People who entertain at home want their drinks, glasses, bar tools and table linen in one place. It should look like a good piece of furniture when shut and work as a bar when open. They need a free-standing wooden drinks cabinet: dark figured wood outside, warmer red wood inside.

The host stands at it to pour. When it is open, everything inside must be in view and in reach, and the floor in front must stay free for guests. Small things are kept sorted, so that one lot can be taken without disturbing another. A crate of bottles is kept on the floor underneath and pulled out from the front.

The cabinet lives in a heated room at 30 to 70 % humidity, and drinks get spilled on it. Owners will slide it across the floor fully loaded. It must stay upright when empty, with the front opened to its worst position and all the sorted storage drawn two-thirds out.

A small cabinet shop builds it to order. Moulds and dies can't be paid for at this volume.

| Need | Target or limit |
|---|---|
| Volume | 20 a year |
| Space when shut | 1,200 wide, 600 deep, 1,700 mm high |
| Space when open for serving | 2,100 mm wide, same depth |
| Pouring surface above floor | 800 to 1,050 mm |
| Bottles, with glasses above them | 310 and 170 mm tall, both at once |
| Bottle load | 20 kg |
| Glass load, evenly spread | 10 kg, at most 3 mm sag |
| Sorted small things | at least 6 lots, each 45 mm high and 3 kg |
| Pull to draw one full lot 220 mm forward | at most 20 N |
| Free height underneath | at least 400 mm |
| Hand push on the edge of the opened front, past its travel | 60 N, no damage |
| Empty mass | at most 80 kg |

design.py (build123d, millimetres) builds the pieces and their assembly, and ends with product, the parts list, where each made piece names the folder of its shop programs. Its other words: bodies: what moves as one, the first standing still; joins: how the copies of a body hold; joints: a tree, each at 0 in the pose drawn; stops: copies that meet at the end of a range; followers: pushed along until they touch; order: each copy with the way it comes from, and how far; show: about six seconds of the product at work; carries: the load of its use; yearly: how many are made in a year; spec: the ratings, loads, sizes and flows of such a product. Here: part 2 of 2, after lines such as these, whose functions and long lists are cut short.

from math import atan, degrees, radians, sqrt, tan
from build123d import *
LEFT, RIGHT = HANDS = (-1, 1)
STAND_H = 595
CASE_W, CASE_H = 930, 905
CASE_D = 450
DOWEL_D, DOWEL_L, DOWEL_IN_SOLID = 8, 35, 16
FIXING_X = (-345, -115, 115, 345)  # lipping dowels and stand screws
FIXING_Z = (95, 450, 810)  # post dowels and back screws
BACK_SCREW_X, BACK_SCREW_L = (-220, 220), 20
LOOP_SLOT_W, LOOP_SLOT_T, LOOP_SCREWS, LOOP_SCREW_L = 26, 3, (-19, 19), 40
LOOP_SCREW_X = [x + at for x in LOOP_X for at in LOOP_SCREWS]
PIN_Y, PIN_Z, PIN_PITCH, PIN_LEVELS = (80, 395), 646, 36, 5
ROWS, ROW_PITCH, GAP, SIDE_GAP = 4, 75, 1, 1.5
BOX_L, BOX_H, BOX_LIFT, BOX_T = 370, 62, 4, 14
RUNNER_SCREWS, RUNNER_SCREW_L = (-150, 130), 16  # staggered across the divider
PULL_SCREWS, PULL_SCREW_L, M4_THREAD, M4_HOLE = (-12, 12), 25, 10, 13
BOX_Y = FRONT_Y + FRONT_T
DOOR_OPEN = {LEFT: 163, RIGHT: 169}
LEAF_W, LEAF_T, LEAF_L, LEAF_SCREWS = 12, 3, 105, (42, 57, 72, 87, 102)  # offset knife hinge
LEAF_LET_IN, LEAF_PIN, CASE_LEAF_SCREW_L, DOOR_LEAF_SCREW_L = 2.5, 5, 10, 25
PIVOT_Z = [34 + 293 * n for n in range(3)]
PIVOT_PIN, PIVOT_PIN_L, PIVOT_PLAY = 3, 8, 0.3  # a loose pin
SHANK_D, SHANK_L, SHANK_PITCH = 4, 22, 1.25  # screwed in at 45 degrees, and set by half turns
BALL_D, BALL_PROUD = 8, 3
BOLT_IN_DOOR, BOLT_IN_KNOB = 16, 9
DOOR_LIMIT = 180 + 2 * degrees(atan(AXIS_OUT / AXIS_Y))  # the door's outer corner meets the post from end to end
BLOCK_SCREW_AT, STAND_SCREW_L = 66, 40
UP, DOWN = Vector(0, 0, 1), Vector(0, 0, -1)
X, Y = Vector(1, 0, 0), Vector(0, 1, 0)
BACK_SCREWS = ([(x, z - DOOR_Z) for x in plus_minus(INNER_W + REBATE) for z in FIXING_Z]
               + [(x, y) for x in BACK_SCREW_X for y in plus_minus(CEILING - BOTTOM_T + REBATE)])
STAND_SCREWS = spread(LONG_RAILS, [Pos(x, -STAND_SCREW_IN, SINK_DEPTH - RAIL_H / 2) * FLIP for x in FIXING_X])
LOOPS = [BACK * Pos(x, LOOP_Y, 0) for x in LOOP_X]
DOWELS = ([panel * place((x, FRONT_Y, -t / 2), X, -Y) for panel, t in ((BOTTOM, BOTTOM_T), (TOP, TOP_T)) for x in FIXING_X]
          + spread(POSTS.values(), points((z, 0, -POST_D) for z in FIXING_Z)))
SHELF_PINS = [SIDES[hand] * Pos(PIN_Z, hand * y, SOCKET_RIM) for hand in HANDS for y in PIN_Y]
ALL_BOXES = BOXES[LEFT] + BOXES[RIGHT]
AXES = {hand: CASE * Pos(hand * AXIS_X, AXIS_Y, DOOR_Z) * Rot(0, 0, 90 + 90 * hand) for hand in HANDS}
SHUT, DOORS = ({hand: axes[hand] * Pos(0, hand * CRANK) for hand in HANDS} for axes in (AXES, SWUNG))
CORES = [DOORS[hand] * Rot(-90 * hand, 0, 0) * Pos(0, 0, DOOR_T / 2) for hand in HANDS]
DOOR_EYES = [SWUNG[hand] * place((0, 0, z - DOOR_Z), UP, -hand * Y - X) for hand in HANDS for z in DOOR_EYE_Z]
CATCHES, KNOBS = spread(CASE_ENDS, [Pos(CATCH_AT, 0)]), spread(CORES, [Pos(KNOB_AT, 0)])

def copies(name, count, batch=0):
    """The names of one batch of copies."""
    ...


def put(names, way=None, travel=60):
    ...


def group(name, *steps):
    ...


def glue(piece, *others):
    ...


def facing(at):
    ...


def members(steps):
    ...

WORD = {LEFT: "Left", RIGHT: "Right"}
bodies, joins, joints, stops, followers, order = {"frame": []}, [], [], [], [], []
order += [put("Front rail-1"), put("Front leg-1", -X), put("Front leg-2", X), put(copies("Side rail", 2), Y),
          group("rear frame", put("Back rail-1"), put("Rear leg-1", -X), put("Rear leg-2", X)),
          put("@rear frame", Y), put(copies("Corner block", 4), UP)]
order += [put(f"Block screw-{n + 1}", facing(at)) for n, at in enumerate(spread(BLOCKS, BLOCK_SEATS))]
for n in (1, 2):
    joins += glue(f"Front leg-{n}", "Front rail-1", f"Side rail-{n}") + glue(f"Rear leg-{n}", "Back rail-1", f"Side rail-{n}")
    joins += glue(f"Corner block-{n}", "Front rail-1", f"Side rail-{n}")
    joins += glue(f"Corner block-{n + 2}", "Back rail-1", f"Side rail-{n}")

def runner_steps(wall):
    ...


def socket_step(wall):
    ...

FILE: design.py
order += [group("left wall", put("Left side-1"), *runner_steps(0), socket_step(0)),
          group("middle wall", put("Divider-1"), put("Divider lipping-1", -Y), *runner_steps(1), *runner_steps(2)),
          group("right wall", put("Right side-1"), *runner_steps(3), socket_step(1)),
          group("case", put("Bottom-1"), put("@middle wall", UP), put("Deck-1", UP), put("Deck banding-1", -Y),
                put("@left wall", -X), put("@right wall", X), put("Top-1", UP),
                put("Back-1", Y), put(copies("Back screw", len(BACK_SCREWS)), Y),
                put("Side veneer-1", -X), put("Side veneer-2", X), put("Top veneer-1", UP),
                put(copies("Dowel", len(DOWELS)), -Y), put(["Bottom lipping-1", "Top lipping-1"], -Y),
                put(["Left post-1", "Right post-1"], -Y), put(["Bottom banding-1", "Top banding-1"], -Y),
                *[put([f"Catch-{n + 1}", f"Catch ball-{n + 1}"], facing(at)) for n, at in enumerate(CATCHES)],
                *[put(copies("Pivot eye", len(PIVOT_Z), n), hand * X - Y) for n, hand in enumerate(HANDS)]),
          put("@case", UP), put(copies("Stand screw", len(STAND_SCREWS)), DOWN),
          put(copies("Strap loop", len(LOOPS)), Y), put(copies("Loop screw", len(LOOP_SCREW_X)), Y)]
joins += glue("Divider-1", "Bottom-1", "Deck-1", "Divider lipping-1") + glue("Top veneer-1", "Top-1", "Left side-1", "Right side-1")
joins += glue("Deck-1", "Deck banding-1") + glue("Top lipping-1", "Top banding-1") + glue("Bottom lipping-1", "Bottom banding-1")
for n, (lipping, panel) in enumerate((("Bottom lipping-1", "Bottom-1"), ("Top lipping-1", "Top-1"))):
    dowels = copies("Dowel", len(FIXING_X), n)
    joins += glue(lipping, panel, "Left side-1", "Right side-1", *dowels, f"Catch-{n + 1}", f"Catch-{n + 3}") + glue(panel, *dowels)
for n, hand in enumerate(HANDS):
    side, post = f"{WORD[hand]} side-1", f"{WORD[hand]} post-1"
    dowels = copies("Dowel", len(DOWELS))[2 * len(FIXING_X):][n * len(FIXING_Z):(n + 1) * len(FIXING_Z)]
    joins += glue(side, "Bottom-1", "Deck-1", "Top-1", f"Side veneer-{n + 1}", post, *dowels) + glue(post, *dowels)
    joins += [[socket, side, "press"] for socket in socket_step(n)["put"]]

# Each door slides in from the side, open, with its knife hinges on it. Without their screws and the loose pins it comes off again.
# Both of its catches hold it shut, and both rebates stop it; only the lower ones are named
for n, hand in enumerate(HANDS):
    name, hinge_copy = f"{WORD[hand].lower()} door", f"{WORD[hand]} hinge lipping-1"
    core_copy, face_copy, lining_copy, meeting_copy, bolt_copy, knob_copy = (
        f"{part}-{n + 1}" for part in ("Door core", "Door face", "Door lining", "Meeting lipping", "Hanger bolt", "Knob"))
    across, outward = Plane(DOORS[hand]).x_dir, Plane(CORES[n]).z_dir
    eyes, pins = copies("Pivot eye", len(PIVOT_Z), n + 2), copies("Pivot pin", len(PIVOT_Z), n)
    steps = [put(core_copy), put(hinge_copy, -across), put(face_copy, outward), put(lining_copy, -outward), put(meeting_copy, across),
             put(bolt_copy, outward), put(knob_copy, outward), put(eyes, facing(DOOR_EYES[n * len(PIVOT_Z)]))]
    joins += glue(core_copy, hinge_copy, meeting_copy, face_copy, lining_copy) + glue(hinge_copy, face_copy, lining_copy)
    joins += glue(bolt_copy, core_copy, knob_copy)  # epoxy on both threads keeps the knob from turning
    joins += [[*pair, "rests"] for pair in zip(pins, eyes)]
    fixing, fixed = [{"put": pins, "path": [[0, 0, PIVOT_PIN_L + 2], [0, -150, 0]]}], []
    for k, way, word in ((2 * n + 1, DOWN, WORD[-hand]), (2 * n + 2, UP, WORD[hand])):
        end_copy, *leaves = (f"{word} {part}-{n + 1}" for part in ("end lipping", "door leaf", "case leaf"))
        steps += [put(end_copy, way), put(f"Strike-{k}", way), put(leaves, way),
                  put(copies("Door leaf screw", len(LEAF_SCREWS), k - 1), way)]
        fixing.append(put(copies("Case leaf screw", len(LEAF_SCREWS), k - 1), -way, 30))
        fixed.append(leaves[1])
        joins += glue(end_copy, core_copy, hinge_copy, meeting_copy, f"Strike-{k}")
        bodies[f"ball {k}"] = [f"Catch ball-{k}"]
        joints.append({"name": f"ball {k}", "type": "slide", "on": "frame", "moves": f"ball {k}",
                       "at": list(CATCHES[k - 1].position), "axis": list(way), "range": [0, BALL_PROUD]})
        followers.append({"joint": f"ball {k}", "between": [f"Catch ball-{k}", f"Strike-{k}"], "toward": -1})
    bodies[name] = [copy for copy in members(steps) if copy not in fixed] + pins
    swing = [-DOOR_OPEN[hand], DOOR_LIMIT - DOOR_OPEN[hand]]
    joints.append({"name": name, "type": "hinge", "on": "frame", "moves": name, "at": list(AXES[hand].position),
                   "axis": [0, 0, hand], "range": swing, "holds_by": [f"Catch ball-{2 * n + 1}", f"Strike-{2 * n + 1}"]})
    stops += [{"joint": name, "at": swing[0], "between": [f"{WORD[-hand]} end lipping-{n + 1}", "Bottom lipping-1"]},
              {"joint": name, "at": swing[1], "between": [hinge_copy, f"{WORD[hand]} post-1"]}]
    order += [group(name, *steps), put(f"@{name}", hand * X, 120), *fixing]

# Both runners stop a drawer; only the left one is named
for n, at in enumerate(ALL_BOXES):
    column, row = divmod(n, ROWS)
    name, front = f"drawer {n + 1}", f"{WORD[HANDS[column]]} drawer front-{row + 1}"
    left, right, back, bottom, veneer = (
        f"{part}-{n + 1}" for part in ("Left drawer side", "Right drawer side", "Drawer back", "Drawer bottom", "Drawer veneer"))
    steps = [put(front), put(veneer, -Y), put(bottom, Y), put(back, Y), put(left, -X), put(right, X),
             put(f"Pull-{n + 1}", -Y), put(copies("Pull screw", 2, n), Y)]
    bodies[name] = members(steps)
    joins += glue(left, front, back, bottom) + glue(right, front, back, bottom) + glue(front, veneer)
    joints.append({"name": name, "type": "slide", "on": "frame", "moves": name, "at": list(at.position),
                   "axis": [0, -1, 0], "range": [0, BOX_Y + BOX_L], "comes_out": True})
    stops.append({"joint": name, "at": 0, "between": [left, f"Runner-{2 * column * ROWS + row + 1}"]})
    order += [group(name, *steps), put(f"@{name}", -Y, CASE_D + 60)]

for n, hand in enumerate(HANDS):
    order += [put(copies(part, len(PIN_Y), n), -hand * X) for part in ("Shelf pin", "Pin sleeve")]
order.append(put("Shelf-1", -Y, CASE_D + 60))

for n in range(1, len(SHELF_PINS) + 1):
    joins += [[f"Pin sleeve-{n}", f"Shelf pin-{n}", "press"], ["Shelf-1", f"Pin sleeve-{n}", "rests"]]

# Edges that a hand meets are eased in the sanding before the lacquer, but drawn sharp
MADE = {
    ("beech", "rosewood"): ["Front leg", "Rear leg", "Front rail", "Back rail", "Side rail"],
    ("beech", "beech"): ["Corner block"],
    ("plywood", "plywood"): ["Door core"],
    ("plywood", "mahogany"): ["Left side", "Right side", "Top", "Bottom", "Deck", "Divider", "Back", "Drawer bottom"],
    ("rosewood", "rosewood"): ["Top lipping", "Bottom lipping", "Left post", "Right post", "Left end lipping", "Right end lipping",
                               "Left hinge lipping", "Right hinge lipping", "Meeting lipping",
                               "Side veneer", "Top veneer", "Door face", "Top banding", "Bottom banding"],
    ("mahogany", "mahogany"): ["Left drawer front", "Right drawer front", "Divider lipping",
                               "Door lining", "Drawer veneer", "Deck banding"],
    ("maple", "maple"): ["Runner", "Left drawer side", "Right drawer side", "Drawer back"],
    ("brass C360", "silver"): ["Pull", "Knob"],
}
PLATED = {"material": "steel", "finish": "nickel"}
KNIFE_HINGES = {f"{word} {leaf} leaf": {"bought": f"offset knife hinge 117 x 12 x 3, {word.lower()} hand", **PLATED}
                for word in WORD.values() for leaf in ("case", "door")}
BULLET_CATCH = {"bought": "flanged bullet catch 10 mm, ball sprung with 10 N", "material": "brass", "finish": "bronze"}

product = {
    "name": "Bar cabinet on a stand",
    "yearly": 20,
    "pieces": {
        **{name: {"folder": name.lower().replace(" ", "_"), "material": material, "finish": finish}
           for (material, finish), names in MADE.items() for name in names},
        "Block screw": {"bought": f"WOOD 4x{STAND_SCREW_L}"},
        "Stand screw": {"bought": f"WOOD 4x{STAND_SCREW_L}"},
        "Back screw": {"bought": f"WOOD 3x{BACK_SCREW_L}"},
        "Strap loop": {"bought": "strap loop for 25 mm webbing", **PLATED},
        "Loop screw": {"bought": f"WOOD 4x{LOOP_SCREW_L}"},
        "Runner screw": {"bought": f"WOOD 3x{RUNNER_SCREW_L}"},
        "Case leaf screw": {"bought": f"WOOD 3x{CASE_LEAF_SCREW_L}"},
        "Door leaf screw": {"bought": f"WOOD 3x{DOOR_LEAF_SCREW_L}"},
        "Pull screw": {"bought": f"ISO7045 M4x{PULL_SCREW_L}"},
        "Hanger bolt": {"bought": "hanger bolt M4 x 25", "material": "steel", "finish": "zinc steel", "threads": [
            {"male": True, "d": 4, "pitch": 0.7, "from": [0, 0, 0], "to": [0, 0, BOLT_IN_KNOB]},
            {"male": True, "d": 4, "pitch": -1.8, "from": [0, 0, 0], "to": [0, 0, -BOLT_IN_DOOR]}]},
        "Dowel": {"bought": f"fluted beech dowel {DOWEL_D} x {DOWEL_L}", "material": "beech", "finish": "beech"},
        "Pin socket": {"bought": "knock-in socket for a 5 mm shelf pin", "material": "brass", "finish": "nickel"},
        "Shelf pin": {"bought": "collared shelf pin 5 mm", **PLATED},
        "Pin sleeve": {"bought": "non-slip sleeve for a 5 mm shelf pin", "material": "silicone", "finish": "clear"},
        "Shelf": {"bought": "toughened glass 6 mm, polished edges", "material": "glass", "finish": "clear"},
        **KNIFE_HINGES,
        "Pivot eye": {"bought": "drill-in hinge eye, 4 mm screw shank", **PLATED, "threads": [
            {"male": True, "d": SHANK_D, "pitch": -SHANK_PITCH, "from": [0, 0, -2], "to": [0, 0, -SHANK_L]}]},
        "Pivot pin": {"bought": f"clevis pin {PIVOT_PIN} x {PIVOT_PIN_L}", **PLATED},
        "Catch": BULLET_CATCH, "Catch ball": BULLET_CATCH,
        "Strike": {"bought": "dimpled strike for a 10 mm bullet catch", "material": "brass", "finish": "bronze"},
    },
    "bodies": bodies, "joins": joins, "joints": joints, "stops": stops, "followers": followers, "order": order,
    "carries": [{"on": ["Shelf-1"], "newtons": 100}, {"on": ["Deck-1"], "newtons": 200},
                {"on": copies("Drawer bottom", len(ALL_BOXES)), "newtons": 30 * len(ALL_BOXES)}],
    "spec": {"size": [None, None, STAND_H + CASE_H],
             "loads": [{"joint": door, "newtons": 60} for door in ("left door", "right door")]},  # a hand pushes past the stop
    "show": [
        {"move": {"drawer 4": 220, "drawer 6": 150}, "seconds": 1.2},
        {"move": {"drawer 4": 0, "drawer 6": 0}, "seconds": 1},
        {"move": {"left door": -DOOR_OPEN[LEFT], "right door": -DOOR_OPEN[RIGHT]}, "seconds": 2},
        {"move": {"left door": 0, "right door": 0}, "seconds": 2},
    ],
}
